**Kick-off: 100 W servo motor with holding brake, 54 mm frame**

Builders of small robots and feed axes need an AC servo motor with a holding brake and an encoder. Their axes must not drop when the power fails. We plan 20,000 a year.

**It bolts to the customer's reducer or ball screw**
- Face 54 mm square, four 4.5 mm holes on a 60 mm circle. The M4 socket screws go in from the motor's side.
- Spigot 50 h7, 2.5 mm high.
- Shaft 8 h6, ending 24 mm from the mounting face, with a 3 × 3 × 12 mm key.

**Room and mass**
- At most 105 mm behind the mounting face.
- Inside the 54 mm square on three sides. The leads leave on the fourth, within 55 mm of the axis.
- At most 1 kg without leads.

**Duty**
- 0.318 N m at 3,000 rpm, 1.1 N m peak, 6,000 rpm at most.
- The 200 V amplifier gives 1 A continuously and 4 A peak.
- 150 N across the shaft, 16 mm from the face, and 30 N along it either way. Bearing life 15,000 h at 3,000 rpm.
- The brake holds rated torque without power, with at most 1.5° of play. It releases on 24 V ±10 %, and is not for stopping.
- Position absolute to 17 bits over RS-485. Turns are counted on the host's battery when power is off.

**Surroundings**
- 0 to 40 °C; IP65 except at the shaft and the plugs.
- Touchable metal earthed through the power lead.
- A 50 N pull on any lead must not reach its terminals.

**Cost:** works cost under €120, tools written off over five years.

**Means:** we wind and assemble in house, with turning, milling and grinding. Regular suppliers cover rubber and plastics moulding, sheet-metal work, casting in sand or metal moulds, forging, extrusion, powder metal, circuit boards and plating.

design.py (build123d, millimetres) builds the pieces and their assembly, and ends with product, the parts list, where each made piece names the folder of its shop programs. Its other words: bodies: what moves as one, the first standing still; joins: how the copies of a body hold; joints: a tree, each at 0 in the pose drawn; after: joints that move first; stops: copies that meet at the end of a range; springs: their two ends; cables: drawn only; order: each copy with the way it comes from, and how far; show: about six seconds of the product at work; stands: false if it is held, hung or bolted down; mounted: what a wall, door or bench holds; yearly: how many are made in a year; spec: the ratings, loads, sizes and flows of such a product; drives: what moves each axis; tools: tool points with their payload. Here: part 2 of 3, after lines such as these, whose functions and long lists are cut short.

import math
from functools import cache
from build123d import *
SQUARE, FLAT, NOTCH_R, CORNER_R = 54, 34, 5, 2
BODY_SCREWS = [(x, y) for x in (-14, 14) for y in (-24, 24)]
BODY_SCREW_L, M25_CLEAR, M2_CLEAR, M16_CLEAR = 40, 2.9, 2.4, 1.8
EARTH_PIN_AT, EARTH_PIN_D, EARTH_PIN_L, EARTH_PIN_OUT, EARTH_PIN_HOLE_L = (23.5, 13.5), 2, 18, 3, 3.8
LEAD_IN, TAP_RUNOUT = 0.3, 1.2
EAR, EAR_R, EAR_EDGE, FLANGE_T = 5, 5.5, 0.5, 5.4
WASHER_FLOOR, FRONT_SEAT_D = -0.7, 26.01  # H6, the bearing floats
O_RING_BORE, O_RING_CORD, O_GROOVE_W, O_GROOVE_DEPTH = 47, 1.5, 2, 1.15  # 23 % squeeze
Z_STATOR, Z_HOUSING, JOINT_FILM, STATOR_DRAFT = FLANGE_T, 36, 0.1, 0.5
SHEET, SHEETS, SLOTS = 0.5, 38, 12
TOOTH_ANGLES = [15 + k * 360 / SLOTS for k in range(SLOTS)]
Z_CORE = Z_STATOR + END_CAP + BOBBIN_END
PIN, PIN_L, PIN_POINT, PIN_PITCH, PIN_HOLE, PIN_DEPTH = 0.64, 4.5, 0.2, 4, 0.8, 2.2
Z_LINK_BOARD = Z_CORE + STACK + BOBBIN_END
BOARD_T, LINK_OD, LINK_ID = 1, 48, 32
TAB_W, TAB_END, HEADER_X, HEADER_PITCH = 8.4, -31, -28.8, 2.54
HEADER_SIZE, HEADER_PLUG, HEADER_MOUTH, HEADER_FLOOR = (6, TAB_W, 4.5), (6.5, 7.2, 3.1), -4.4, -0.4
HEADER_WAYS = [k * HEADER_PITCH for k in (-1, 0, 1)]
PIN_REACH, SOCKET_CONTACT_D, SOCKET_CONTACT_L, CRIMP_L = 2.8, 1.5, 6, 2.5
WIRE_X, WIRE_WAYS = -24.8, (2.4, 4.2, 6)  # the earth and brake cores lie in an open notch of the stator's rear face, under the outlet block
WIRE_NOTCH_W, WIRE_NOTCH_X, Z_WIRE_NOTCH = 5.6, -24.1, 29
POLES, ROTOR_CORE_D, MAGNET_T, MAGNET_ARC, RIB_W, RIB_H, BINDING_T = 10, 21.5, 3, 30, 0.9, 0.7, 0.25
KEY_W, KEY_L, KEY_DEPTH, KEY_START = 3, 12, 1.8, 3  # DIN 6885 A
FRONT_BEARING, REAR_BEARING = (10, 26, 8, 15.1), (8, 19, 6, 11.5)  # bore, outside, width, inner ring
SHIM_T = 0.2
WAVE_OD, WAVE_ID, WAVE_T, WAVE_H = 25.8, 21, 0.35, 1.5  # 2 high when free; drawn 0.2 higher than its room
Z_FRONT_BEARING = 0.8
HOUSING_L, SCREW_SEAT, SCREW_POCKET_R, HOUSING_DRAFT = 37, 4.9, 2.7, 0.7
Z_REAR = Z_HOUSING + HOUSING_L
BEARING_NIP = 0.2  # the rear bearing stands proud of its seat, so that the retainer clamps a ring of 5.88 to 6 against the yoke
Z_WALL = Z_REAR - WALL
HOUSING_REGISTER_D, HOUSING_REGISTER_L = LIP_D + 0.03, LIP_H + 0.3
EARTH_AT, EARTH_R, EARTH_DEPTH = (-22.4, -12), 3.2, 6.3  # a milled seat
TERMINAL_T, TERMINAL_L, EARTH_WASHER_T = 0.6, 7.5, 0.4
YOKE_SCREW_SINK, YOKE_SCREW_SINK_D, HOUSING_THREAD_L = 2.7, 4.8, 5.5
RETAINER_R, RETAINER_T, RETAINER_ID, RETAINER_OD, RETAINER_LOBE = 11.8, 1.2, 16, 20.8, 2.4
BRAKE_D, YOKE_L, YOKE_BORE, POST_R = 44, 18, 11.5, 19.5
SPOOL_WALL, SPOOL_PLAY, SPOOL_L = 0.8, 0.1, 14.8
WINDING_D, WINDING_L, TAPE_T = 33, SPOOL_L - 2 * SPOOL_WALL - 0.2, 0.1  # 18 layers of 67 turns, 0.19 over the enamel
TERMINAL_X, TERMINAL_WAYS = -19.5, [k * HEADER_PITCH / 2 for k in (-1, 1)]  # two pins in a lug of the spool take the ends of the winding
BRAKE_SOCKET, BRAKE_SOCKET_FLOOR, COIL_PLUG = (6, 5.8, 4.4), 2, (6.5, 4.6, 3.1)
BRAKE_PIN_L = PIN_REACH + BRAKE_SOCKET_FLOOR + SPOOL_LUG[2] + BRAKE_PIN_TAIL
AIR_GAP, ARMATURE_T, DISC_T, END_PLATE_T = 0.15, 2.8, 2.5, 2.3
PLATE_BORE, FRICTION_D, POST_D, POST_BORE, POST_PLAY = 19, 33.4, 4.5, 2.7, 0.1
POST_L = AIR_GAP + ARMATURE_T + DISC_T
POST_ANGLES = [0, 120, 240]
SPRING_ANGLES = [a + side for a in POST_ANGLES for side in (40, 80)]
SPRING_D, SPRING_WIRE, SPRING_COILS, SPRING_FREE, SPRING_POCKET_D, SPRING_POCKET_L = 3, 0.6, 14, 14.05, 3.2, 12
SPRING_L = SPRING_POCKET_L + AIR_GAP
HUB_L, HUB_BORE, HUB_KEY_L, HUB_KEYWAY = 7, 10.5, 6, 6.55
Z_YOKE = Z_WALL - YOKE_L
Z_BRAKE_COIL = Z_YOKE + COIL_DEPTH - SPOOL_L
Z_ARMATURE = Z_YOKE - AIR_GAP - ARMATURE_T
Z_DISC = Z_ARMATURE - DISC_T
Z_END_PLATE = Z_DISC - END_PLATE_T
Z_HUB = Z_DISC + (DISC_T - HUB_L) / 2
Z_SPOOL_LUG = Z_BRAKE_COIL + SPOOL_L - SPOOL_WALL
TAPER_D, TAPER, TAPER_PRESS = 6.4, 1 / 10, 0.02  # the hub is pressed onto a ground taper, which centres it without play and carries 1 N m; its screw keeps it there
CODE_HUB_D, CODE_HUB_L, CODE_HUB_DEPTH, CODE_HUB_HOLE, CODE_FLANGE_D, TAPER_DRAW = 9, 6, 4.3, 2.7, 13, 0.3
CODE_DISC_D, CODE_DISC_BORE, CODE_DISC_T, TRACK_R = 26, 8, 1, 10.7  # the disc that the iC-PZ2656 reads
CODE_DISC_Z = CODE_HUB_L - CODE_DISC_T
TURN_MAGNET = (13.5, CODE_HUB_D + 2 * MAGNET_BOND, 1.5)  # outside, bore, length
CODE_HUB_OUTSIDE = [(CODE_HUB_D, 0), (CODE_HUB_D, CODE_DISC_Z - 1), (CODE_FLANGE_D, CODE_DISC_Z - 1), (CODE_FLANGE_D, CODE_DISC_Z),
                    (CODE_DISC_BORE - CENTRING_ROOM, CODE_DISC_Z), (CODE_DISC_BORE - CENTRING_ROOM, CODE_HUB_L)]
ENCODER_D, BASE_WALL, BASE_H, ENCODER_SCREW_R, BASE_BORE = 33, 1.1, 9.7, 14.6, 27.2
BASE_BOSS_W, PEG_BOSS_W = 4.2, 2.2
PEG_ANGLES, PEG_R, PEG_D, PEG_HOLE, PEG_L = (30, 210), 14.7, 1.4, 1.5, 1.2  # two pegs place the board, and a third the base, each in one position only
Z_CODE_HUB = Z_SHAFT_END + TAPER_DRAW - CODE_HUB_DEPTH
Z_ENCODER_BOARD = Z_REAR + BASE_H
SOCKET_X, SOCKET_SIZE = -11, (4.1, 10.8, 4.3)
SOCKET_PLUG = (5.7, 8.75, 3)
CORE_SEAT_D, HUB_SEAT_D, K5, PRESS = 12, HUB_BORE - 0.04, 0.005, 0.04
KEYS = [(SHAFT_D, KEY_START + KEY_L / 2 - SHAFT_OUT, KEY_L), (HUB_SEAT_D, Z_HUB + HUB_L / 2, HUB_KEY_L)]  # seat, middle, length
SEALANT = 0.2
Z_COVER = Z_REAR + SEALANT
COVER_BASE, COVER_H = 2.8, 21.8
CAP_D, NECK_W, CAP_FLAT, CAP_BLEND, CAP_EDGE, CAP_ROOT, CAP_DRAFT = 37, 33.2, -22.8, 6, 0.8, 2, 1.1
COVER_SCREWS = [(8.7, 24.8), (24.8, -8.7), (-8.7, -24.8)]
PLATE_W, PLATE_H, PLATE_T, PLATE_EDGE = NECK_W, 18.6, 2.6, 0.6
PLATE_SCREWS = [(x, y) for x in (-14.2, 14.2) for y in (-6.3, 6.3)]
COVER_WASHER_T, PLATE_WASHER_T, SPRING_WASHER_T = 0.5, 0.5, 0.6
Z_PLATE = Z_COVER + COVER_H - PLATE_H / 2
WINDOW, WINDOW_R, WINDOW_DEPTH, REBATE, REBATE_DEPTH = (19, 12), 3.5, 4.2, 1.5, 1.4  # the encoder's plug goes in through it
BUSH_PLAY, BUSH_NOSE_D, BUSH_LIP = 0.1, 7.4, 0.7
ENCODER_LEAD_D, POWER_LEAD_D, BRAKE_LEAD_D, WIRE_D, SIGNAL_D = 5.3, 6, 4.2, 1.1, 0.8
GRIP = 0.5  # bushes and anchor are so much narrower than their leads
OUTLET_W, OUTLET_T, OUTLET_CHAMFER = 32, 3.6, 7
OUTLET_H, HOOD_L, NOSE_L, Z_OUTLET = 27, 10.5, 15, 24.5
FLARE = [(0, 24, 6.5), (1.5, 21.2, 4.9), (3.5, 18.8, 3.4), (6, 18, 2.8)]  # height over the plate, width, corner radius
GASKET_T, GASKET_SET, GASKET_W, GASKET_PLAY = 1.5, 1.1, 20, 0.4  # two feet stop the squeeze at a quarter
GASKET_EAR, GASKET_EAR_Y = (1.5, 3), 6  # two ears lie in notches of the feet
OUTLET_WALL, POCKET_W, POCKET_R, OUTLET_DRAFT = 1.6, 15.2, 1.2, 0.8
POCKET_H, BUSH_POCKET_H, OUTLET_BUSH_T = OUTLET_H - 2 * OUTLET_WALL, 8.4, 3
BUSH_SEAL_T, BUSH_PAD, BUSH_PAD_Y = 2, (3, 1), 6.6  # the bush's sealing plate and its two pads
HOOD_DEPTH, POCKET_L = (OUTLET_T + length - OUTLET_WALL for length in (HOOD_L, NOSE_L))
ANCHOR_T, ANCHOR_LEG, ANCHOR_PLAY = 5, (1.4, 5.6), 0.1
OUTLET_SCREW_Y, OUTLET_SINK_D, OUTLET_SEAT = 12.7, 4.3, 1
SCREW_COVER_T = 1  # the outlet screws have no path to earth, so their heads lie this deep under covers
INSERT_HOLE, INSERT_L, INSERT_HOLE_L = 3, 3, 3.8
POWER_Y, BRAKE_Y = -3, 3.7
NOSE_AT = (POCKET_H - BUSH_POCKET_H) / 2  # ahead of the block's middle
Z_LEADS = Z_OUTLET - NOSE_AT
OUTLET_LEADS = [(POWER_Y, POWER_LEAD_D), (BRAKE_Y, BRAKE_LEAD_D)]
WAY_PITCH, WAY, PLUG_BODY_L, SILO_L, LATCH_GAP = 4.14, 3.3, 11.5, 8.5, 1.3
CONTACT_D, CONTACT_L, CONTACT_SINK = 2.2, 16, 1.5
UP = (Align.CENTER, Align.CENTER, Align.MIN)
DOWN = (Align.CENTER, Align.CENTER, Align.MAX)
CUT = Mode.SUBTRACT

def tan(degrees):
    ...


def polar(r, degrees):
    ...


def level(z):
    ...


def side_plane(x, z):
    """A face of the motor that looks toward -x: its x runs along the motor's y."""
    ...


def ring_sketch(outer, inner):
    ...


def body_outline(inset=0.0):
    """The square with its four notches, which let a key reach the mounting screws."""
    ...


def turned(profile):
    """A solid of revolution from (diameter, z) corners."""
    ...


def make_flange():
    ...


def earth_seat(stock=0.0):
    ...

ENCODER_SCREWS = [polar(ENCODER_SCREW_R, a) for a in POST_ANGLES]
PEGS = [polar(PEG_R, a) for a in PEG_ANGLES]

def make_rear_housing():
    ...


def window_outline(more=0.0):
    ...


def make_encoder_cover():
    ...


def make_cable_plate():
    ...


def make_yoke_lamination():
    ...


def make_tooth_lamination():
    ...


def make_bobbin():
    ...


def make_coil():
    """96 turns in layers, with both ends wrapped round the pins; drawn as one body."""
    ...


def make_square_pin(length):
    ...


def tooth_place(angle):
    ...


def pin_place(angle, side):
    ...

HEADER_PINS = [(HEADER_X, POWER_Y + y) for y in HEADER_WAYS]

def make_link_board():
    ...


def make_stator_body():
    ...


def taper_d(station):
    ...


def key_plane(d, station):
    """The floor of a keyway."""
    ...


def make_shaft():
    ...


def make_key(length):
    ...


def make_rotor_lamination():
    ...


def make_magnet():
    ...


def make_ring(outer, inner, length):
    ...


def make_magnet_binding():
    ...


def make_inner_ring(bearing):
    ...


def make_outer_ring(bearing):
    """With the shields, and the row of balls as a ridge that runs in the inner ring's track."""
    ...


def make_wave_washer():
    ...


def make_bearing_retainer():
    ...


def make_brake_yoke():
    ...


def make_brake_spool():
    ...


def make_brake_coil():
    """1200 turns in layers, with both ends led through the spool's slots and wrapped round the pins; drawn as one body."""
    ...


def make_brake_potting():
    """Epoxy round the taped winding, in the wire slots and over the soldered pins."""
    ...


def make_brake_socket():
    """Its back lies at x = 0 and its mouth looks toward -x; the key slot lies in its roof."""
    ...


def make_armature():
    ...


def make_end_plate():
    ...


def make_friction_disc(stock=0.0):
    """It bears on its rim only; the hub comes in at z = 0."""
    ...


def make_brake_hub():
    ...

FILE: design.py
def make_brake_post():
    return make_ring(POST_D, POST_BORE, POST_L)


def make_brake_spring():
    return make_ring(SPRING_D, SPRING_D - 2 * SPRING_WIRE, SPRING_L)


# ---------------------------------------------------------------- encoder


def code_hub_bore(z):
    return taper_d(Z_CODE_HUB + z) - TAPER_PRESS


def make_encoder_hub():
    with BuildPart() as part:
        add(turned([(code_hub_bore(LEAD_IN) + 2 * LEAD_IN, 0), *CODE_HUB_OUTSIDE, (CODE_HUB_HOLE, CODE_HUB_L), (CODE_HUB_HOLE, CODE_HUB_DEPTH),
                    (code_hub_bore(CODE_HUB_DEPTH), CODE_HUB_DEPTH), (code_hub_bore(LEAD_IN), LEAD_IN)]))
    return part.part


def make_encoder_base():
    """A ring with five bosses inside it: three are grooved for the screws, and two carry the pegs."""
    draft = 0.6
    lean = BASE_H * tan(draft)
    with BuildPart() as part:
        add(turned([(ENCODER_D - 2 * BASE_WALL, 0), (ENCODER_D + 0.1, 0), (ENCODER_D + 0.1 - 2 * lean, BASE_H), (ENCODER_D - 2 * (BASE_WALL + lean), BASE_H)]))
        for angles, width in ((POST_ANGLES, BASE_BOSS_W), (PEG_ANGLES, PEG_BOSS_W)):
            with BuildSketch(level(BASE_H)), Locations([Rot(0, 0, a) * Pos(BASE_BORE / 2, 0) for a in angles]):
                RectangleRounded((ENCODER_D - BASE_BORE) / 2 - 0.4, width, 0.4, align=(Align.MIN, Align.CENTER))
            extrude(amount=-BASE_H, taper=draft)
        with BuildSketch(level(BASE_H)), Locations([Rot(0, 0, a) * Pos(ENCODER_SCREW_R - 1, 0) for a in POST_ANGLES]):
            SlotCenterToCenter(2, M16_CLEAR)
        extrude(amount=-BASE_H, taper=-draft, mode=CUT)
        with Locations([(x, y, BASE_H) for x, y in PEGS] + [Location((*PEGS[0], 0), (180, 0, 0))]):
            add(turned([(0, 0), (PEG_D, 0), (PEG_D, PEG_L - LEAD_IN), (PEG_D - LEAD_IN, PEG_L), (0, PEG_L)]))
    return part.part


def make_encoder_board():
    with BuildPart() as part:
        Cylinder(ENCODER_D / 2, BOARD_T, align=UP)
        with Locations(ENCODER_SCREWS):
            Hole(M16_CLEAR / 2)
        with Locations(PEGS):
            Hole(PEG_HOLE / 2)
    return part.part


def make_encoder_socket():
    """Its mouth looks toward -x, and the key slot lies in its roof."""
    depth, width, height = SOCKET_SIZE
    with BuildPart() as part:
        Box(depth, width, height, align=UP)
        with Locations((-depth / 2, 0, height / 2)):
            Box(depth - 1, *SOCKET_PLUG[1:], align=(Align.MIN, Align.CENTER, Align.CENTER), mode=CUT)
            Box(depth - 1, 3, height, align=(Align.MIN, Align.CENTER, Align.MIN), mode=CUT)
    return part.part


def make_board_plug(length, width, height):
    """A crimp housing with a key on top; its nose lies at x = 0."""
    with BuildPart() as part:
        Box(length, width + PRESS, height, align=(Align.MAX, Align.CENTER, Align.CENTER))
        Box(length, 2.8, height / 2 + 0.6, align=(Align.MAX, Align.CENTER, Align.MIN))
    return part.part


def make_power_header():
    """It stands on z = 0 over its middle pin; the pins are pressed in from behind."""
    depth, width, height = HEADER_SIZE
    with BuildPart() as part:
        with Locations((HEADER_MOUTH, 0, height / 2)):
            Box(depth, width, height, align=(Align.MIN, Align.CENTER, Align.CENTER))
            Box(HEADER_FLOOR - HEADER_MOUTH, *HEADER_PLUG[1:], align=(Align.MIN, Align.CENTER, Align.CENTER), mode=CUT)
            Box(HEADER_FLOOR - HEADER_MOUTH, 3, height, align=(Align.MIN, Align.CENTER, Align.MIN), mode=CUT)
        with Locations([(0, y, height / 2) for y in HEADER_WAYS]):
            Box(depth, PIN - PRESS, PIN, mode=CUT)
            with Locations((-PIN / 2, 0, 0)):
                Box(depth, PIN, height, align=(Align.MIN, Align.CENTER, Align.MAX), mode=CUT)
    return part.part


def make_header_pin():
    """Bent square; its corner lies at the origin."""
    with BuildPart() as part:
        with Locations((PIN / 2, 0, PIN / 2)):
            Box(PIN / 2 - HEADER_FLOOR + PIN_REACH, PIN, PIN, align=(Align.MAX, Align.CENTER, Align.MAX))
            Box(PIN, PIN, HEADER_SIZE[2] / 2 + BOARD_T + 0.8, align=(Align.MAX, Align.CENTER, Align.MAX))
    return part.part


def make_crimp_plug(size, ways):
    with BuildPart() as part:
        add(make_board_plug(*size))
        with Locations([side_plane(0, 0).location * Pos(y, 0) for y in ways]):
            Hole((SOCKET_CONTACT_D - PRESS) / 2)
    return part.part


def make_header_contact():
    """Its square end grips the pin, and its round end is crimped on the wire."""
    with BuildPart() as part:
        Cylinder(SOCKET_CONTACT_D / 2, SOCKET_CONTACT_L, align=UP)
        Box(PIN - PRESS, PIN, PIN_REACH + 0.2, align=UP, mode=CUT)
        with Locations((0, 0, SOCKET_CONTACT_L)):
            Cylinder(WIRE_D / 2, CRIMP_L, align=DOWN, mode=CUT)
    return part.part


# ---------------------------------------------------------------- lead outlets and seals


def make_cable_bush():
    """Moulded onto the jacket. Its collar is shut in between the cover's rebate and the plate, and takes pull, push and twist."""
    with BuildPart() as part:
        extrude(level(-SEALANT) * window_outline(REBATE - BUSH_PLAY), -REBATE_DEPTH)
        add(turned([(0, -SEALANT), (BUSH_NOSE_D + 0.2, -SEALANT), (BUSH_NOSE_D - 2 * BUSH_PLAY, PLATE_T), (BUSH_NOSE_D - 0.6, PLATE_T + BUSH_LIP), (0, PLATE_T + BUSH_LIP)]))
        Hole((ENCODER_LEAD_D - GRIP) / 2)
    return part.part


def outlet_outline():
    with BuildSketch(mode=Mode.PRIVATE) as sketch:
        Rectangle(OUTLET_W, OUTLET_H)
        chamfer(sketch.vertices(), OUTLET_CHAMFER)
        fillet(sketch.vertices(), 1.5)
    return sketch.sketch


def gasket_room(play=0.0):
    with BuildSketch(mode=Mode.PRIVATE) as sketch:
        Rectangle(GASKET_W + 2 * play, OUTLET_H)
        with Locations((0, GASKET_EAR_Y)):
            Rectangle(GASKET_W + 2 * (GASKET_EAR[0] + play), GASKET_EAR[1] + 2 * play)
    return sketch.sketch


def bush_pocket_outline(depth, play=0.0):
    """The nose's pocket at that depth, less the play on each side."""
    inset = depth * tan(OUTLET_DRAFT) + play
    with BuildSketch(mode=Mode.PRIVATE) as sketch:
        RectangleRounded(POCKET_W - 2 * inset, BUSH_POCKET_H - 2 * inset, POCKET_R - inset)
    return sketch.sketch


def make_outlet_block():
    thick = lambda z: OUTLET_H - 0.3 - 2 * z * tan(OUTLET_DRAFT)
    neck, neck_w, neck_r = FLARE[-1]
    with BuildPart() as part:
        extrude(outlet_outline(), OUTLET_T, taper=1)
        with BuildSketch():
            add(outlet_outline())
            add(gasket_room(GASKET_PLAY), mode=CUT)
        extrude(amount=-GASKET_SET, taper=2)
        for z, width, corner in FLARE:
            with BuildSketch(level(OUTLET_T + z)):
                RectangleRounded(width, thick(z), corner)
        loft()
        with BuildSketch(level(OUTLET_T + neck)):
            RectangleRounded(neck_w, thick(neck), neck_r)
        extrude(amount=HOOD_L - neck, taper=OUTLET_DRAFT)
        with BuildSketch(level(OUTLET_T + neck)), Locations((0, NOSE_AT)):
            RectangleRounded(neck_w, thick(neck) - 2 * NOSE_AT, neck_r)
        extrude(amount=NOSE_L - neck, taper=OUTLET_DRAFT)
        fillet(part.edges().group_by(Axis.Z)[-1], 0.8)
        with BuildSketch():
            RectangleRounded(POCKET_W, POCKET_H, POCKET_R)
        extrude(amount=HOOD_DEPTH, taper=OUTLET_DRAFT, mode=CUT)
        extrude(level(HOOD_DEPTH) * Pos(0, NOSE_AT) * bush_pocket_outline(HOOD_DEPTH), POCKET_L - HOOD_DEPTH, taper=OUTLET_DRAFT, mode=CUT)
        for y, d in OUTLET_LEADS:
            with Locations((y, NOSE_AT, POCKET_L)):
                Cylinder(d / 2 + 0.1, OUTLET_WALL, align=UP, mode=CUT)
        with Locations((-OUTLET_SCREW_Y, 0), (OUTLET_SCREW_Y, 0)):
            Hole(2.2 / 2)
            with Locations((0, 0, OUTLET_SEAT)):
                Cone(OUTLET_SINK_D / 2, OUTLET_SINK_D / 2 + 0.1, 8, align=UP, mode=CUT)
    return part.part


def lead_holes():
    with BuildSketch(mode=Mode.PRIVATE) as sketch:
        for y, d in OUTLET_LEADS:
            with Locations((y, 0)):
                Circle((d - GRIP) / 2)
    return sketch.sketch


def make_outlet_bush():
    """0.15 a side larger than the end of the pocket, which squeezes it onto the leads. Two pads bear on nose and anchor, and leave the rubber room to bulge both ways."""
    plate = bush_pocket_outline(POCKET_L - OUTLET_BUSH_T / 2, -0.15) - lead_holes()
    with BuildPart() as part:
        extrude(level((OUTLET_BUSH_T - BUSH_SEAL_T) / 2) * plate, BUSH_SEAL_T)
        with BuildSketch(), Locations((-BUSH_PAD_Y, 0), (BUSH_PAD_Y, 0)):
            SlotOverall(*BUSH_PAD, rotation=90)
        extrude(amount=OUTLET_BUSH_T)
    return part.part


def make_lead_anchor():
    """Moulded onto both jackets; its face lies at z = 0, on the bush. The nose takes a pull or a twist, and two legs on the stator take a push."""
    depth = POCKET_L - OUTLET_BUSH_T
    outline = bush_pocket_outline(depth, ANCHOR_PLAY)
    with BuildPart() as part:
        extrude(level(-ANCHOR_T) * bush_pocket_outline(depth - ANCHOR_T, ANCHOR_PLAY), ANCHOR_T, taper=OUTLET_DRAFT)
        with BuildSketch(level(-ANCHOR_T)), GridLocations(outline.bounding_box().size.X - ANCHOR_LEG[0], 1, 2, 1):
            Rectangle(*ANCHOR_LEG)
        extrude(amount=ANCHOR_T - depth - GASKET_SET - ANCHOR_PLAY, taper=0.6)
        extrude(lead_holes(), -ANCHOR_T, mode=CUT)
    return part.part


def make_screw_cover():
    with BuildPart() as part:
        Cylinder(OUTLET_SINK_D / 2, SCREW_COVER_T, align=UP)
    return part.part


def make_outlet_gasket():
    with BuildPart() as part:
        with BuildSketch():
            add(outlet_outline())
            add(gasket_room(), mode=Mode.INTERSECT)
            RectangleRounded(POCKET_W, POCKET_H, POCKET_R, mode=CUT)
        extrude(amount=GASKET_T)
    return part.part


def make_joint_sealant():
    """Its two ends meet the outlet gasket, on either side of the wire notch."""
    with BuildPart() as part:
        with BuildSketch():
            add(body_outline(0.15))
            Circle(HOUSING_REGISTER_D / 2 + LEAD_IN, mode=CUT)
            with Locations(BODY_SCREWS + [EARTH_PIN_AT]):
                Circle(M25_CLEAR / 2, mode=CUT)
            add(earth_seat(), mode=CUT)
            with Locations((WIRE_NOTCH_X, WIRE_WAYS[1])):
                Rectangle(8, WIRE_NOTCH_W, mode=CUT)
        extrude(amount=JOINT_FILM)
    return part.part


def make_o_ring():
    with BuildPart() as part:
        Torus((O_RING_BORE + O_RING_CORD) / 2, O_RING_CORD / 2)
    return part.part


def make_cover_sealant():
    with BuildPart() as part:
        with BuildSketch():
            add(body_outline())
            Circle(POST_R + YOKE_SCREW_SINK_D / 2 + 0.2, mode=CUT)
            with Locations(COVER_SCREWS):
                Circle(M2_CLEAR / 2, mode=CUT)
        extrude(amount=SEALANT)
    return part.part


def make_plate_sealant():
    with BuildPart() as part:
        with BuildSketch():
            RectangleRounded(PLATE_W, PLATE_H, 1)
            Circle(BUSH_NOSE_D / 2 + BUSH_PLAY, mode=CUT)
            with Locations(PLATE_SCREWS):
                Circle(M25_CLEAR / 2, mode=CUT)
        extrude(amount=SEALANT)
    return part.part


# ---------------------------------------------------------------- standard parts


def shank(d, length):
    return [(0, -length), (0.76 * d, -length), (d, 0.12 * d - length), (d, 0)]


def make_cap_screw(d, length):
    """ISO 4762."""
    head, key = {1.6: (3, 1.5), 2: (3.8, 1.5), 2.5: (4.5, 2)}[d]
    with BuildPart() as part:
        add(turned([*shank(d, length), (head, 0), (head, 0.9 * d), (head - 0.16 * d, d), (0, d)]))
        with BuildSketch(level(d)):
            RegularPolygon(key / 2, 6, major_radius=False)
        extrude(amount=-0.55 * d, mode=CUT)
    return part.part


def make_pan_screw(d, length, head, height):
    """ISO 7045."""
    with BuildPart() as part:
        Cylinder(head / 2, height, align=UP)
        fillet(part.edges().group_by(Axis.Z)[-1], 0.55 * height)
        add(turned([*shank(d, length), (0, 0)]))
        with BuildSketch(level(height)):
            Rectangle(0.52 * head, 0.12 * head)
            Rectangle(0.12 * head, 0.52 * head)
        extrude(amount=-0.6 * height, mode=CUT)
    return part.part


def make_spring_washer(outer, inner, thickness):
    """DIN 7980, pressed flat."""
    with BuildPart() as part:
        extrude(ring_sketch(outer, inner), thickness)
        chamfer(part.edges().filter_by(GeomType.CIRCLE).group_by(SortBy.RADIUS)[-1], 0.12)
        Box(outer, 0.2, thickness, align=(Align.MIN, Align.CENTER, Align.MIN), mode=CUT)
    return part.part


def make_earth_pin():
    """ISO 8750, as it sits in its holes; its coils are drawn as one wall."""
    with BuildPart() as part:
        extrude(ring_sketch(EARTH_PIN_D, 0.6 * EARTH_PIN_D), EARTH_PIN_L)
        chamfer(part.edges().filter_by(GeomType.CIRCLE).group_by(SortBy.RADIUS)[-1], 0.15)
    return part.part


def make_earth_terminal():
    with BuildPart() as part:
        with BuildSketch():
            Circle(5 / 2)
            Rectangle(2, 4.5, align=(Align.CENTER, Align.MIN))
            Circle(2.7 / 2, mode=CUT)
        extrude(amount=TERMINAL_T)
        with BuildSketch(Plane((0, 3.5, 1.05), z_dir=(0, 1, 0))):
            add(ring_sketch(2, WIRE_D))
        extrude(amount=TERMINAL_L - 3.5)
    return part.part


def make_lead_plug(columns, rows):
    """The wires enter at z = 0, and the silos point up; the latch, which keys it, lies at -x."""
    width, height = columns * WAY_PITCH + 1.5, rows * WAY_PITCH + 1.5
    with BuildPart() as part:
        Box(width, height, PLUG_BODY_L, align=UP)
        Box(width + 1.2, height, 1.5, align=UP)
        with GridLocations(WAY_PITCH, WAY_PITCH, columns, rows):
            Box(WAY + 0.2, WAY + 0.2, PLUG_BODY_L + SILO_L, align=UP)
        with Locations((-width / 2, 0, 0)):
            with Locations((0, 0, 5)):
                Box(LATCH_GAP, 4.5, 1.5, align=(Align.MAX, Align.CENTER, Align.MIN))
            with Locations((-LATCH_GAP, 0, 1)):
                Box(1.2, 6, PLUG_BODY_L + 3, align=(Align.MAX, Align.CENTER, Align.MIN))
                Box(1.8, 6, 2, align=(Align.MAX, Align.CENTER, Align.MIN))
        with BuildSketch():
            with GridLocations(WAY_PITCH, WAY_PITCH, columns, rows):
                RectangleRounded(WAY, WAY, 0.6)
        extrude(amount=PLUG_BODY_L - 3, mode=CUT)
        with GridLocations(WAY_PITCH, WAY_PITCH, columns, rows):
            Hole(CONTACT_D / 2)
    return part.part


def make_contact():
    return make_ring(CONTACT_D, WIRE_D + 0.2, CONTACT_L)


# ---------------------------------------------------------------- leads, as they are coiled and tied (product frame)

MOTOR = Location((0, 0, SQUARE / 2), (90, 0, 0))


def world(x, y, z):
    return [round(v, 3) for v in (MOTOR * Pos(x, y, z)).position]


ENCODER_COIL = [(-34.5, -85.5, 27.5), (-46, -84.5, 28.5), (-58, -83, 29), (-71, -76, 28), (-75, -61.5, 23), (-67, -50, 19), (-52.5, -47.5, 20), (-40.5, -57, 27),
                (-39.5, -73.5, 32.5), (-46, -86, 34), (-56, -92.5, 31), (-67.5, -91.5, 26.5), (-77.5, -83, 22), (-79, -68.5, 16.5), (-72, -57.5, 12), (-59, -54, 10.5),
                (-45, -59, 14.5), (-36.5, -69.5, 23), (-36, -82, 31.5), (-44, -92, 35.5), (-55.5, -95, 36), (-67, -91.5, 33), (-75.5, -79.5, 25.5), (-73.5, -66.5, 19),
                (-63.5, -58, 16.5), (-50, -55.5, 18), (-38, -60, 22.5), (-33.5, -70, 30.5), (-38.5, -81.5, 37.5), (-51, -89, 40.8)]
SLEEVE = [(-65.5, -87.3, 39.2), (-74.5, -82.3, 34.2), (-81.5, -76, 27)]
POWER_COIL = [(-58, -19.5, 23), (-74.5, -28, 23), (-88, -26, 26.5), (-96, -15.5, 33), (-93.5, -1.5, 38.5), (-80, 7.5, 41.5), (-62.5, 8.5, 43), (-47.5, 0.5, 39.5),
              (-42, -5.5, 26), (-49.5, -9, 12), (-67.5, -10.5, 8.5), (-81.5, -9, 16), (-86.5, -4.5, 28), (-81.5, 0.5, 40.5), (-66.5, 4, 47), (-52.5, 4.5, 48),
              (-41, 4, 40), (-36.5, 3, 26.5), (-40, 3.5, 15), (-50.5, 6, 7), (-64, 7, 5)]
BRAKE_COIL = [(-54, -18.5, 30.5), (-68, -27.5, 29), (-80.5, -24.5, 30), (-85, -12.5, 33.5), (-76, -1, 38), (-61.5, -1, 44), (-48, -6.5, 44), (-36.5, -7.5, 33.5),
              (-39, -9, 16.5), (-55, -17, 10.5), (-76, -13, 23), (-81.5, 0, 31), (-74, 12.5, 37.5), (-61.5, 15, 44), (-49, 11, 43), (-41, 8, 32.5),
              (-41, 13.5, 19.5), (-51, 19.5, 9.5), (-66, 23, 4.5)]

# Cable ties: place, the way the leads run there, the way toward the head, strap width, and the circles (x, y, radius) that its loop runs round
TIES = {
    "near": ((-45.5, -87, 34), (0.9, 0.35, -0.25), (0.36, -0.55, 1), 4, [(0, -6.5, 3.5), (1, -0.5, 3.8), (-3.5, 4, 3), (3.5, 5, 3)]),
    "far": ((-76.5, -80.5, 22.5), (-0.4, 0.8, -0.4), (-1, -0.4, -0.25), 4, [(-4.5, -7.5, 3), (1, 2, 2.8), (-2.5, -2, 3)]),
    "outer": ((-64, 4, 45), (1, -0.05, 0.2), (0.15, 0.45, 1), 3.6, [(5.5, 0, 3.4), (-1, 2.5, 3.2), (-3.5, -3.5, 2.3), (10.5, 3.5, 2.3)]),
    "inner": ((-46, 2, 43), (0.9, -0.1, -0.35), (0.4, 0.1, 1), 4, [(-2, -3.5, 4.5), (2, 1.5, 3.4), (-9.5, -0.5, 2.9), (8.5, -1, 2.6), (0, 3.8, 3)]),
}
SLEEVE_D, SLEEVE_WAY = 6, (-0.9, 0.35, -0.3)


def tie_place(name):
    at, along, up = TIES[name][:3]
    return Plane(at, x_dir=Vector(up).cross(Vector(along)), z_dir=along).location


def make_tie(name):
    """Round its strands, with the head on top and the tail cut off; its teeth are left off."""
    width, strands = TIES[name][3:]
    strap, head = 0.28 * width, 1.8 * width
    x, top = max(((x, y + r) for x, y, r in strands), key=lambda p: p[1])
    with BuildPart() as part:
        with BuildSketch():
            for grow, mode in ((strap, Mode.ADD), (0, CUT)):
                make_hull([Pos(x, y) * Edge.make_circle(r + grow) for x, y, r in strands], mode=mode)
        extrude(amount=width / 2, both=True)
        with BuildPart() as lock:
            with BuildSketch(Plane((x, top + 0.1, 0), x_dir=(1, 0, 0), z_dir=(0, 1, 0))):
                RectangleRounded(head, head, 1)
            extrude(amount=0.58 * head, taper=7)
            fillet(lock.edges().group_by(Axis.Y)[-1], 0.5)
            with Locations((x, top + 0.58 * head, 0)):
                Box(0.45 * head, 2, width + 0.3, mode=CUT)
                Box(strap, 2, width)
    return part.part


def heading(points, k):
    return (Vector(points[min(k + 1, len(points) - 1)]) - Vector(points[max(k - 1, 0)])).normalized()


def cable(d, finish, points, first=None, last=None):
    ways = [heading(points, k) for k in range(len(points))]
    ways[0], ways[-1] = Vector(first or ways[0]).normalized(), Vector(last or ways[-1]).normalized()
    return {"d": d, "finish": finish, "through": [["frame", [round(v, 2) for v in p], [round(v, 3) for v in w]] for p, w in zip(points, ways)]}


def way_places(plug, columns, rows, used):
    return [plug * spot for spot in GridLocations(WAY_PITCH, WAY_PITCH, columns, rows).local_locations[::-1][:used]]


def plug_place(at, way, latch):
    """Where the wires enter, the way the silos point, and the side of the latch."""
    return Plane(at, x_dir=Vector(latch).cross(Vector(way)).cross(Vector(way)), z_dir=way).location


ENCODER_PLUG = plug_place((-87, -63, 16.6), (-0.29, 0.8, -0.53), (-0.94, -0.3, 0.06))
POWER_PLUG = plug_place((-75, 7, WAY_PITCH + 0.75), (-1, 0, 0), (0, -1, 0))
BRAKE_PLUG = plug_place((-76, 24, WAY_PITCH + 0.75), (-1, 0, 0), (0, 1, 0))
PLUGS = [(ENCODER_PLUG, 3, 3, 7), (POWER_PLUG, 2, 2, 4), (BRAKE_PLUG, 1, 2, 2)]  # place, columns, rows, ways in use

# ---------------------------------------------------------------- places in the motor


def at(z, x=0.0, y=0.0):
    return MOTOR * Pos(x, y, z)


FORWARD = Rot(180, 0, 0)
PLATE = MOTOR * side_plane(CAP_FLAT - SEALANT, Z_PLATE).location
OUTLET = MOTOR * side_plane(-SQUARE / 2 - GASKET_SET, Z_OUTLET).location
HEADER = at(Z_LINK_BOARD, HEADER_X, POWER_Y) * FORWARD
SOCKET = at(Z_ENCODER_BOARD + BOARD_T, SOCKET_X)
EARTH = at(Z_HOUSING + EARTH_DEPTH, *EARTH_AT) * Rot(0, 180, 0)
POSTS = [polar(POST_R, a) for a in POST_ANGLES]
OUTLET_BUSH = OUTLET * Pos(0, NOSE_AT, POCKET_L - OUTLET_BUSH_T)
COIL_SOCKET = MOTOR * Plane((TERMINAL_X, 0, Z_SPOOL_LUG), x_dir=(0, 0, 1), z_dir=(-1, 0, 0)).location
EARTH_PINS = [Z_STATOR - EARTH_PIN_OUT, Z_HOUSING + EARTH_PIN_OUT - EARTH_PIN_L]

if __name__ == "__main__":
    yoke_sheet, tooth_sheet, rotor_sheet = make_yoke_lamination(), make_tooth_lamination(), make_rotor_lamination()

    bobbin, coil, pin, magnet, earth_pin = make_bobbin(), make_coil(), make_square_pin(PIN_L), make_magnet(), make_earth_pin()
    post, spring, contact = make_brake_post(), make_brake_spring(), make_contact()
    header_pin, header_contact = make_header_pin(), make_header_contact()
    insert, brake_pin = make_ring(INSERT_HOLE - 0.04, 2, INSERT_L), make_square_pin(BRAKE_PIN_L)
    body_screw, brake_screw, yoke_screw = make_cap_screw(2.5, BODY_SCREW_L), make_cap_screw(2.5, 12), make_cap_screw(2.5, 8)
    retainer_screw, encoder_screw, cover_screw = make_cap_screw(2, 6), make_cap_screw(1.6, 16), make_cap_screw(2, 8)
    plate_screw, outlet_screw, screw_cover = make_pan_screw(2.5, 8, 5, 2.1), make_pan_screw(2, 5, 4, 1.6), make_screw_cover()
    cover_washer, spring_washer, plate_washer = make_spring_washer(4.4, 2.1, COVER_WASHER_T), make_spring_washer(5.1, 2.6, SPRING_WASHER_T), make_ring(5.2, 2.7, PLATE_WASHER_T)
    sheets = [at(Z_CORE + k * SHEET) for k in range(SHEETS)]
    assembly = Compound(children=[
        at(0) * make_flange(),  # Flange-1
        at(FLANGE_T - O_GROOVE_DEPTH / 2) * make_o_ring(),  # O-ring-1
        at(WASHER_FLOOR - 0.1) * make_wave_washer(),  # Wave washer-1
        at(Z_FRONT_BEARING - SHIM_T) * make_ring(WAVE_OD, WAVE_ID, SHIM_T),  # Shim-1
        at(Z_FRONT_BEARING) * make_outer_ring(FRONT_BEARING),  # Front bearing outer ring-1
        at(Z_FRONT_BEARING) * make_inner_ring(FRONT_BEARING),  # Front bearing inner ring-1
        *[at(z, *EARTH_PIN_AT) * earth_pin for z in EARTH_PINS],  # Earth pin
        *[place * tooth_sheet for place in sheets],  # Tooth lamination
        *[place * yoke_sheet for place in sheets],  # Yoke lamination
        *[MOTOR * tooth_place(a) * bobbin for a in TOOTH_ANGLES],  # Bobbin
        *[MOTOR * tooth_place(a) * coil for a in TOOTH_ANGLES],  # Stator coil
        *[MOTOR * pin_place(a, side) * pin for a in TOOTH_ANGLES for side in (-1, 1)],  # Coil pin
        at(Z_LINK_BOARD) * make_link_board(),  # Link board-1
        at(Z_STATOR) * make_stator_body(),  # Stator body-1
        *[MOTOR * side_plane(0.1 + INSERT_L - SQUARE / 2, Z_OUTLET).location * Pos(side * OUTLET_SCREW_Y, 0) * insert for side in (-1, 1)],  # Outlet insert
        at(Z_HOUSING - JOINT_FILM) * make_joint_sealant(),  # Joint sealant-1
        HEADER * make_power_header(),  # Power header-1
        *[HEADER * Pos(0, y, HEADER_SIZE[2] / 2) * header_pin for y in HEADER_WAYS],  # Header pin
        HEADER * Pos(HEADER_FLOOR, 0, HEADER_SIZE[2] / 2) * make_crimp_plug(HEADER_PLUG, HEADER_WAYS),  # Header plug-1
        *[HEADER * side_plane(HEADER_FLOOR, HEADER_SIZE[2] / 2).location * Pos(y, 0) * header_contact for y in HEADER_WAYS],  # Header contact
        at(0) * make_shaft(),  # Shaft-1
        MOTOR * key_plane(*KEYS[0][:2]).location * make_key(KEY_L),  # Key-1
        MOTOR * key_plane(*KEYS[1][:2]).location * make_key(HUB_KEY_L),  # Hub key-1
        *[place * rotor_sheet for place in sheets],  # Rotor lamination
        *[at(Z_CORE) * Rot(0, 0, k * 360 / POLES) * magnet for k in range(POLES)],  # Rotor magnet
        at(Z_CORE) * make_magnet_binding(),  # Magnet binding-1
        at(Z_HUB) * make_brake_hub(),  # Brake hub-1
        at(Z_HOUSING) * make_rear_housing(),  # Rear housing-1
        *[at(Z_HOUSING + SCREW_SEAT, x, y) * spring_washer for x, y in BODY_SCREWS],  # Body spring washer
        *[at(Z_HOUSING + SCREW_SEAT + SPRING_WASHER_T, x, y) * body_screw for x, y in BODY_SCREWS],  # Body screw
        EARTH * make_earth_terminal(),  # Earth terminal-1
        EARTH * Pos(0, 0, TERMINAL_T) * make_ring(5.5, 2.7, EARTH_WASHER_T),  # Earth washer-1
        EARTH * Pos(0, 0, TERMINAL_T + EARTH_WASHER_T) * make_pan_screw(2.5, 5, 5, 2.1),  # Earth screw-1
        at(Z_YOKE) * make_brake_yoke(),  # Brake yoke-1
        at(Z_BRAKE_COIL) * make_brake_spool(),  # Brake spool-1
        at(Z_BRAKE_COIL) * make_brake_coil(),  # Brake coil-1
        at(Z_BRAKE_COIL + SPOOL_WALL + 0.1) * make_ring(WINDING_D + 2 * TAPE_T, WINDING_D, WINDING_L),  # Coil tape-1
        at(Z_YOKE) * make_brake_potting(),  # Brake potting-1
        COIL_SOCKET * make_brake_socket(),  # Brake socket-1
        *[at(Z_SPOOL_LUG - BRAKE_SOCKET_FLOOR - PIN_REACH, TERMINAL_X, y) * brake_pin for y in TERMINAL_WAYS],  # Brake pin
        COIL_SOCKET * Pos(-BRAKE_SOCKET_FLOOR, 0, 0) * make_crimp_plug(COIL_PLUG, TERMINAL_WAYS),  # Coil plug-1
        *[COIL_SOCKET * side_plane(-BRAKE_SOCKET_FLOOR, 0).location * Pos(y, 0) * header_contact for y in TERMINAL_WAYS],  # Header contact
        *[at(Z_YOKE - AIR_GAP, *polar(POST_R, a)) * spring for a in SPRING_ANGLES],  # Brake spring
        *[at(Z_DISC, x, y) * post for x, y in POSTS],  # Brake post
        at(Z_ARMATURE) * make_armature(),  # Armature-1
        at(Z_DISC) * make_friction_disc(),  # Friction disc-1
        at(Z_END_PLATE) * make_end_plate(),  # End plate-1
        *[at(Z_END_PLATE, x, y) * FORWARD * brake_screw for x, y in POSTS],  # Brake screw
        *[at(Z_REAR - YOKE_SCREW_SINK, x, y) * yoke_screw for x, y in POSTS],  # Yoke screw
        at(Z_WALL) * make_outer_ring(REAR_BEARING),  # Rear bearing outer ring-1
        at(Z_WALL) * make_inner_ring(REAR_BEARING),  # Rear bearing inner ring-1
        at(Z_REAR + BEARING_NIP) * make_bearing_retainer(),  # Bearing retainer-1
        *[at(Z_REAR + BEARING_NIP + RETAINER_T, *polar(RETAINER_R, a + 60)) * retainer_screw for a in POST_ANGLES],  # Retainer screw
        at(Z_CODE_HUB) * make_encoder_hub(),  # Encoder hub-1
        at(Z_CODE_HUB + CODE_DISC_Z) * make_ring(CODE_DISC_D, CODE_DISC_BORE, CODE_DISC_T),  # Encoder disc-1
        at(Z_CODE_HUB + CODE_DISC_Z - 1 - TURN_MAGNET[2]) * make_ring(*TURN_MAGNET),  # Turn magnet-1
        at(Z_CODE_HUB + CODE_HUB_L) * make_pan_screw(2.5, 6, 5, 2.1),  # Hub screw-1
        at(Z_REAR) * make_encoder_base(),  # Encoder base-1
        at(Z_ENCODER_BOARD) * make_encoder_board(),  # Encoder board-1
        *[at(Z_ENCODER_BOARD + BOARD_T, x, y) * encoder_screw for x, y in ENCODER_SCREWS],  # Encoder screw
        SOCKET * make_encoder_socket(),  # Encoder socket-1
        SOCKET * Pos(SOCKET_SIZE[0] / 2 - 1, 0, SOCKET_SIZE[2] / 2) * make_board_plug(*SOCKET_PLUG),  # Socket plug-1
        at(Z_REAR) * make_cover_sealant(),  # Cover sealant-1
        at(Z_COVER) * make_encoder_cover(),  # Encoder cover-1
        *[at(Z_COVER + COVER_BASE, x, y) * cover_washer for x, y in COVER_SCREWS],  # Cover spring washer
        *[at(Z_COVER + COVER_BASE + COVER_WASHER_T, x, y) * cover_screw for x, y in COVER_SCREWS],  # Cover screw
        PLATE * make_cable_bush(),  # Cable bush-1
        PLATE * Pos(0, 0, -SEALANT) * make_plate_sealant(),  # Plate sealant-1
        PLATE * make_cable_plate(),  # Cable plate-1
        *[PLATE * Pos(x, y, PLATE_T) * plate_washer for x, y in PLATE_SCREWS],  # Plate washer
        *[PLATE * Pos(x, y, PLATE_T + PLATE_WASHER_T) * spring_washer for x, y in PLATE_SCREWS],  # Plate spring washer
        *[PLATE * Pos(x, y, PLATE_T + PLATE_WASHER_T + SPRING_WASHER_T) * plate_screw for x, y in PLATE_SCREWS],  # Plate screw
        OUTLET * Pos(0, 0, -GASKET_T) * make_outlet_gasket(),  # Outlet gasket-1
        OUTLET * make_outlet_block(),  # Outlet block-1
        OUTLET_BUSH * make_outlet_bush(),  # Outlet bush-1
        OUTLET_BUSH * make_lead_anchor(),  # Lead anchor-1
        *[OUTLET * Pos(side * OUTLET_SCREW_Y, 0, OUTLET_SEAT) * outlet_screw for side in (-1, 1)],  # Outlet screw
        *[OUTLET * Pos(side * OUTLET_SCREW_Y, 0, OUTLET_T - SCREW_COVER_T) * screw_cover for side in (-1, 1)],  # Screw cover
        ENCODER_PLUG * make_lead_plug(3, 3),  # Encoder plug-1
        POWER_PLUG * make_lead_plug(2, 2),  # Power plug-1
        BRAKE_PLUG * make_lead_plug(1, 2),  # Brake plug-1
        *[way * Pos(0, 0, CONTACT_SINK) * contact for plug in PLUGS for way in way_places(*plug)],  # Plug contact
        tie_place("near") * make_tie("near"),  # Near encoder tie-1
        tie_place("far") * make_tie("far"),  # Far encoder tie-1
        tie_place("inner") * make_tie("inner"),  # Inner power tie-1
        tie_place("outer") * make_tie("outer"),  # Outer power tie-1
    ])

# ---------------------------------------------------------------- product

REAR, FRONT, LEFT = [0, -1, 0], [0, 1, 0], [-1, 0, 0]
OUT, IN = LEFT, [1, 0, 0]
PLUG_NAMES = ["Encoder plug-1", "Power plug-1", "Brake plug-1"]


def copies(name, count):
    return [f"{name}-{k + 1}" for k in range(count)]


def radial(angle):
    x, y = polar(1, angle)
    return [round(x, 5), 0, round(y, 5)]


def put(names, way=None, travel=30):
    step = {"put": [names] if isinstance(names, str) else names}
    return {**step, "from": way, "travel": travel} if way else step


def in_place(name, how):
    return {"put": [name], "in_place": how}


def made(folder, material, finish, **more):
    return {"folder": folder, "material": material, "finish": finish, **more}


def bought(name, material, finish, grams, **more):
    return {"bought": name, "material": material, "finish": finish, "grams": grams, **more}


CAST, SHEET_STEEL, MOULDED = "aluminium A380", "electrical steel M400-50A", "PBT-GF30 V0"
BLACK = "black plastic"
tooth_sheets, yoke_sheets, rotor_sheets = (copies(f"{kind} lamination", SHEETS) for kind in ("Tooth", "Yoke", "Rotor"))
plug_of_contact = [name for name, (*_, used) in zip(PLUG_NAMES, PLUGS) for _ in range(used)]
magnets, pins, contacts = copies("Rotor magnet", POLES), copies("Coil pin", 2 * SLOTS), copies("Plug contact", len(plug_of_contact))
header_pins, brake_pins = copies("Header pin", 3), copies("Brake pin", 2)
header_contacts, coil_contacts = copies("Header contact", 5)[:3], copies("Header contact", 5)[3:]
ties = ["Near encoder tie-1", "Far encoder tie-1", "Inner power tie-1", "Outer power tie-1"]

# Supply rails, all from the amplifier and its cabinet, which are not part of the motor and hold the fuses, the current limit and the overload trip:
#   U, V, W: 200 V PWM, 0.86 A rated and 3.3 A peak. Power plug > power lead (4 x AWG 22) > header plug > power header > link board > 12 coils in star.
#   Earth: power plug > power lead, unbroken > earth terminal on its own screw in the rear housing. Their screws bond flange, cover and cable plate to it, and two spring pins bond the core.
#   Brake: 24 V 0.29 A from the host's relay and varistor; a stop button drops it together with the amplifier's torque. Brake plug > brake lead > coil plug > brake socket > brake coil.
#   Encoder: 5 V 80 mA, RS-485 data and 3.6 V back-up. Encoder plug > encoder lead (3 pairs, and a screen that the amplifier earths) > socket plug > encoder board.
NOSE_X = -SQUARE / 2 - GASKET_SET - OUTLET_T - NOSE_L
PLUG_BACK_X = HEADER_X + HEADER_FLOOR - HEADER_PLUG[0]
CRIMP_X = HEADER_X + HEADER_FLOOR - SOCKET_CONTACT_L + CRIMP_L
JACKET_X = -SQUARE / 2 - GASKET_SET - POCKET_L + OUTLET_BUSH_T + ANCHOR_T + 0.5  # the jackets end just past the anchor
Z_PHASES = Z_LINK_BOARD - HEADER_SIZE[2] / 2
WIRE_BEND, SIGNAL_BEND = (Z_PHASES - Z_LEADS) / 4, 2.5
COLLAR_X = CAP_FLAT + REBATE_DEPTH
SIGNAL_PLUG_X = SOCKET_X + SOCKET_SIZE[0] / 2 - 1 - SOCKET_PLUG[0]
Z_SIGNAL_PLUG = Z_ENCODER_BOARD + BOARD_T + SOCKET_SIZE[2] / 2
Z_COIL_PLUG = Z_SPOOL_LUG - BRAKE_SOCKET_FLOOR
ALONG, BACK, REARWARD = (1, 0, 0), (-1, 0, 0), (0, 0, 1)
PHASE_COLOURS = ["red plastic", "white plastic", "black plastic"]
SIGNAL_COLOURS = ["#7a4a2a plastic", "#2fa060 plastic", "#c0281e plastic", "#d9c23a plastic", "#30508f plastic", "black plastic", "#6a3a80 plastic"]


def cores(colours, end, way, plug, *ways):
    """The loose cores from the end of a lead's jacket to the contacts of its plug."""
    into = Plane(plug).z_dir
    return [cable(WIRE_D, colour, [Vector(end) + (spot.position - plug.position) * 0.3, spot.position, spot.position + into * 3], way, into)
            for colour, spot in zip(colours, way_places(plug, *ways))]


def inner_wire(colour, points, d=WIRE_D):
    """Through (x, y, station, direction) in the motor frame."""
    return {"d": d, "finish": colour, "through": [["frame", world(x, y, z), [u, -w, v]] for x, y, z, (u, v, w) in points]}


def fold(start, lane):
    """30 mm of a core's slack, folded twice under the outlet's hood: from its jacket at y = start, to the header's level at y = lane."""
    inner, outer, r = -SQUARE / 2 - 1.5 - WIRE_BEND, PLUG_BACK_X - 0.5, WIRE_BEND
    return [(JACKET_X, start, Z_LEADS, ALONG), (inner, start, Z_LEADS, ALONG), (inner + r, start, Z_LEADS + r, REARWARD), (inner, start, Z_LEADS + 2 * r, BACK),
            (outer, (start + lane) / 2, Z_LEADS + 2 * r, (-1, (lane - start) / 4, 0)), (outer - r, lane, Z_LEADS + 3 * r, REARWARD), (outer, lane, Z_PHASES, ALONG)]


def into_housing(start, lane):
    """On from the fold, through the stator's notch into the housing's groove."""
    return [*fold(start, lane), (WIRE_X - WIRE_BEND, lane, Z_PHASES, ALONG), (WIRE_X, lane, Z_PHASES + WIRE_BEND, REARWARD), (WIRE_X, lane, Z_HOUSING, REARWARD)]


def signal_loop(way):
    """40 mm of loose core: out past the side of the socket, round above the board, and back over the plug into its rear."""
    side, y, r = math.copysign(1, way), 1.25 * way, SIGNAL_BEND
    out = side * 1.25 * (3 - abs(way))  # the loops lie one inside the other
    wide, high, turn = out + side * 2.9 * r, Z_SIGNAL_PLUG + 2 * r, SOCKET_X + 2
    return [(COLLAR_X, 0.7 * out, Z_PLATE, ALONG), (SIGNAL_PLUG_X + 1, 0.7 * wide, Z_PLATE + 2, (0.6, side, 0.6)), (turn, wide, high, ALONG), (turn + abs(wide - y) / 2, (wide + y) / 2, high, (0, -side, 0)),
            (turn, y, high, BACK), (SIGNAL_PLUG_X, y, high, BACK), (SIGNAL_PLUG_X - r, y, high - r, (0, 0, -1)), (SIGNAL_PLUG_X, y, Z_SIGNAL_PLUG, ALONG)]


cables = [
    cable(ENCODER_LEAD_D, "black rubber", [world(COLLAR_X, 0, Z_PLATE), world(CAP_FLAT - 4, 0, Z_PLATE), *ENCODER_COIL, SLEEVE[0]], OUT, SLEEVE_WAY),
    *[inner_wire(colour, signal_loop(k - 2.5), SIGNAL_D) for k, colour in enumerate(SIGNAL_COLOURS[:6])],
    cable(SLEEVE_D, "#2a2a2c rubber", SLEEVE, SLEEVE_WAY, (-0.5, 0.5, -0.7)),
    *cores(SIGNAL_COLOURS, SLEEVE[-1], (-0.5, 0.5, -0.7), *PLUGS[0]),
    cable(POWER_LEAD_D, "black rubber", [world(JACKET_X, POWER_Y, Z_LEADS), world(NOSE_X, POWER_Y, Z_LEADS), *POWER_COIL], OUT, OUT),
    *cores([*PHASE_COLOURS, "#2fa060 plastic"], POWER_COIL[-1], OUT, *PLUGS[1]),
    cable(BRAKE_LEAD_D, "black rubber", [world(JACKET_X, BRAKE_Y, Z_LEADS), world(NOSE_X, BRAKE_Y, Z_LEADS), *BRAKE_COIL], OUT, OUT),
    *cores(["yellow plastic"] * 2, BRAKE_COIL[-1], OUT, *PLUGS[2]),
    *[inner_wire(colour, [*fold(POWER_Y + WIRE_D * (k - 1.5), y), (CRIMP_X, y, Z_PHASES, ALONG)]) for k, (colour, (_, y)) in enumerate(zip(PHASE_COLOURS, HEADER_PINS))],
    inner_wire("#2fa060 plastic", [*into_housing(POWER_Y + 1.5 * WIRE_D, WIRE_WAYS[0]), (WIRE_X + 0.6, 0.5, Z_HOUSING + 4, (0.3, -0.75, 0.6)),
                                   (EARTH_AT[0], EARTH_AT[1] + TERMINAL_L, Z_HOUSING + EARTH_DEPTH - 1.05, (0, -1, 0))]),
    *[inner_wire("yellow plastic", [*into_housing(BRAKE_Y + y / 2, lane), (WIRE_X + 1.3, y, Z_YOKE - 1, REARWARD),
                                    *[(TERMINAL_X, y, Z_COIL_PLUG - length, REARWARD) for length in (SOCKET_CONTACT_L, SOCKET_CONTACT_L - CRIMP_L)]])
      for lane, y in zip(WIRE_WAYS[1:], TERMINAL_WAYS)],
]

product = {
    "name": "AC servo motor, 54 mm, 100 W, with holding brake and encoder",
    "yearly": 20000,
    "pieces": {
        "Flange": made("flange", CAST, "aluminium"),
        "Rear housing": made("rear_housing", CAST, "aluminium"),
        "Encoder cover": made("encoder_cover", CAST, "aluminium"),
        "Cable plate": made("cable_plate", CAST, "aluminium"),
        "Stator body": made("stator_body", "bakelite", "#858588 plastic"),  # glass-filled polyester moulding compound
        "Tooth lamination": made("tooth_lamination", SHEET_STEEL, "steel"),
        "Yoke lamination": made("yoke_lamination", SHEET_STEEL, "steel"),
        "Rotor lamination": made("rotor_lamination", SHEET_STEEL, "steel"),
        "Bobbin": made("bobbin", MOULDED, "#e8e2cf plastic"),
        "Link board": made("link_board", "FR4", "green"),
        "Shaft": made("shaft", "steel C45", "steel"),
        "Brake hub": made("brake_hub", "sintered steel", "steel"),
        "Brake yoke": made("brake_yoke", "sintered steel", "blackened steel"),  # soft magnetic iron powder
        "Brake spool": made("brake_spool", MOULDED, "#e8e2cf plastic"),
        "Brake spring": made("brake_spring", "spring steel", "steel"),
        "Brake post": made("brake_post", "stainless steel 303", "stainless steel"),
        "Armature": made("armature", "steel DC01", "nickel"),
        "End plate": made("end_plate", "steel DC01", "nickel"),
        "Friction disc": made("friction_disc", "bakelite", "#4a3b2e plastic"),  # phenolic friction compound
        "Bearing retainer": made("bearing_retainer", "steel DC01", "zinc steel"),
        "Encoder hub": made("encoder_hub", "brass C360", "brass"),
        "Encoder base": made("encoder_base", "PPS-GF40", BLACK),
        "Encoder board": made("encoder_board", "FR4", "green"),
        "Cable bush": made("cable_bush", "PA6", BLACK),
        "Lead anchor": made("lead_anchor", "PA6", BLACK),
        "Outlet block": made("outlet_block", MOULDED, BLACK),
        "Outlet bush": made("outlet_bush", "rubber NBR", "black rubber"),
        "Outlet gasket": made("outlet_gasket", "rubber NBR", "black rubber"),
        "Stator coil": bought("enamelled copper wire 0.26 mm, class F, 96 turns", "copper", "copper", 2.7),
        "Brake coil": bought("enamelled copper wire 0.17 mm, class F, 1200 turns, 24 V 6.8 W", "copper", "copper", 23),
        "Coil tape": bought("polyimide insulating tape, 13 wide, class H, 2 turns", "polyimide", "#b87a1e plastic", 0.2),
        "Brake potting": bought("epoxy potting resin, class F", "epoxy", "#2a2a2c plastic", 1.2),
        "Brake pin": bought(f"square terminal pin 0.64 x {BRAKE_PIN_L:g}, tinned", "phosphor bronze", "tin", 0.03),
        "Brake socket": bought("top-entry header shell, 2 ways at 2.54 mm, keyed, 250 V, 125 C", "PA6", "white plastic", 0.1),
        "Coil plug": bought("crimp plug housing, 2 ways at 2.54 mm, keyed, 250 V, 125 C", "PA6", "white plastic", 0.1),
        "Coil pin": bought("square terminal pin 0.64 x 4.5, tinned", "phosphor bronze", "tin", 0.02),
        "Rotor magnet": bought("arc magnet NdFeB N45SH, R13.75 x R10.75 x 19, 30 degrees", "neodymium", "nickel", 2.7),
        "Magnet binding": bought("glass tape in epoxy, 19 wide, 2 turns", "glass fibre", "#d9cf9a plastic", 0.7),
        "Encoder disc": bought("glass code disc 26 x 8 x 1, reflective, 17 bit, tracks for the iC-PZ2656", "glass", "chrome", 1.2),
        "Turn magnet": bought("ring magnet NdFeB N35SH {:g} x {:g} x {:g}, magnetised across".format(*TURN_MAGNET), "neodymium", "nickel", 0.8),
        "Front bearing outer ring": {"bought": "BEARING 6000"},
        "Front bearing inner ring": {"bought": "BEARING 6000"},
        "Rear bearing outer ring": {"bought": "BEARING 698"},
        "Rear bearing inner ring": {"bought": "BEARING 698"},
        "Wave washer": bought("wave washer 25.8 x 21 x 0.35 for a 26 mm bearing, 2 free, 45 N at 1.3", "spring steel", "blackened steel", 0.5, flexible=True),
        "Shim": bought("shim ring 25.8 x 21 x 0.2", "spring steel", "steel", 0.3),
        "Key": bought("parallel key DIN 6885 A 3 x 3 x 12", "steel C45", "steel", 0.8),
        "Hub key": bought("parallel key DIN 6885 A 3 x 3 x 6", "steel C45", "steel", 0.4),
        "O-ring": {"bought": "ORING 47x1.5"},
        "Earth pin": bought("coiled spring pin ISO 8750 2 x 18", "stainless spring steel 301", "stainless steel", 0.25),
        "Body screw": {"bought": "ISO4762 M2.5x40", "finish": "blackened steel"},
        # The next five are inside, and come with a locking patch on the thread.
        "Brake screw": {"bought": "ISO4762 M2.5x12", "finish": "blackened steel"},
        "Yoke screw": {"bought": "ISO4762 M2.5x8", "finish": "blackened steel"},
        "Retainer screw": {"bought": "ISO4762 M2x6", "finish": "blackened steel"},
        "Encoder screw": {"bought": "ISO4762 M1.6x16", "finish": "blackened steel"},
        "Hub screw": {"bought": "ISO7045 M2.5x6", "material": "stainless steel 316", "finish": "stainless steel"},  # A4-70, not magnetic: it leads no stray flux of the brake to the turn counter
        "Cover screw": {"bought": "ISO4762 M2x8", "finish": "blackened steel"},
        "Earth screw": {"bought": "ISO7045 M2.5x5"},
        "Plate screw": {"bought": "ISO7045 M2.5x8", "finish": "chrome"},
        "Outlet screw": {"bought": "ISO7045 M2x5", "finish": "blackened steel"},
        "Screw cover": bought("cover disc 4.3 x 1", "PA6", BLACK, 0.02),
        "Outlet insert": bought("knurled expansion insert M2 x 3 for thermosets, self-locking", "brass", "brass", 0.1,
                                threads=[{"male": False, "d": 2, "pitch": 0.4, "from": [0, 0, INSERT_L], "to": [0, 0, 0]}]),
        "Body spring washer": bought("spring washer DIN 7980 M2.5", "spring steel", "blackened steel", 0.07),
        "Earth washer": bought("serrated washer DIN 6798 A 2.7", "spring steel", "zinc steel", 0.05),  # drawn flat
        "Cover spring washer": bought("spring washer DIN 7980 M2", "spring steel", "blackened steel", 0.04),
        "Plate spring washer": bought("spring washer DIN 7980 M2.5", "spring steel", "chrome", 0.07),
        "Plate washer": bought("small washer 2.7 x 5.2 x 0.5", "steel", "chrome", 0.06),
        "Earth terminal": bought("ring terminal M2.5 for AWG 22", "brass", "tin", 0.2),
        "Power header": bought("side-entry header shell, 3 ways at 2.54 mm, keyed, 250 V", "PA6", "white plastic", 0.15),
        "Header pin": bought("angled terminal pin 0.64 square, tinned, 4 A", "brass", "tin", 0.03),
        "Header plug": bought("crimp plug housing, 3 ways at 2.54 mm, keyed, 250 V", "PA6", "white plastic", 0.15),
        "Header contact": bought("crimp contact for a 0.64 pin, tinned, 4 A", "phosphor bronze", "tin", 0.06),
        "Encoder socket": bought("side-entry socket JST SM06B-GHS-TB, 50 V 1 A, 105 C", "PA6", "#e8e2cf plastic", 0.2),
        "Socket plug": bought("crimp plug JST GHR-06V-S, keyed, 50 V 1 A, 105 C", "PA6", "white plastic", 0.2),
        "Encoder plug": bought("plug housing Mini-Universal MATE-N-LOK, 9 ways, 600 V", "PA6", "#f1efe2 plastic", 2.4),
        "Power plug": bought("plug housing Mini-Universal MATE-N-LOK, 4 ways, 600 V", "PA6", "#f1efe2 plastic", 1.3),
        "Brake plug": bought("plug housing Mini-Universal MATE-N-LOK, 2 ways, 600 V", "PA6", "#f1efe2 plastic", 0.8),
        "Plug contact": bought("crimp contact Mini-Universal MATE-N-LOK, 9 A", "brass", "brass", 0.15),
        # Liquid gasket; the screws press it out until the faces bear on each other. Drawn as even films
        "Joint sealant": bought("liquid gasket, 0.1 film", "silicone", "#2a2440 plastic", 0.1),
        "Cover sealant": bought("liquid gasket, 0.2 film", "silicone", "#2a2440 plastic", 0.2),
        "Plate sealant": bought("liquid gasket, 0.2 film", "silicone", "#2a2440 plastic", 0.1),
        **{name[:-2]: bought(f"cable tie {TIES[key][3]} x 100", "PA6", BLACK, 0.6) for name, key in zip(ties, TIES)},
    },
    "bodies": {
        "frame": ["Flange-1"],
        "rotor": ["Shaft-1", "Key-1", *rotor_sheets, *magnets, "Magnet binding-1", "Front bearing inner ring-1", "Rear bearing inner ring-1",
                  "Hub key-1", "Brake hub-1", "Encoder hub-1", "Encoder disc-1", "Turn magnet-1", "Hub screw-1",
                  "Friction disc-1"],  # it turns with the hub, and floats along it within the air gap
        "armature": ["Armature-1"],
    },
    "joins": [
        *[[a, b, "glue"] for stack in (tooth_sheets, yoke_sheets, rotor_sheets) for a, b in zip(stack, stack[1:])],  # bonding varnish
        *[[teeth, yoke, "press"] for teeth, yoke in zip(tooth_sheets, yoke_sheets)],
        *[[sheet, "Shaft-1", "press"] for sheet in rotor_sheets],  # on a knurl
        *[[m, rotor_sheets[SHEETS // 2], "magnet"] for m in magnets],  # each clings to all 38 sheets and is also glued to them, on 107 mm2; a join names one sheet
        *[["Magnet binding-1", m, "glue"] for m in magnets],
        *[[f"Stator coil-{k}", f"Bobbin-{k}", "linked"] for k in range(1, SLOTS + 1)],
        *[[p, f"Bobbin-{k // 2 + 1}", "press"] for k, p in enumerate(pins)],
        *[[p, f"Stator coil-{k // 2 + 1}", "solder"] for k, p in enumerate(pins)],
        *[[p, "Link board-1", "solder"] for p in pins],
        *[["Stator body-1", inside, "overmould"] for inside in (*yoke_sheets, *tooth_sheets, *copies("Bobbin", SLOTS), *copies("Stator coil", SLOTS), *pins, "Link board-1")],
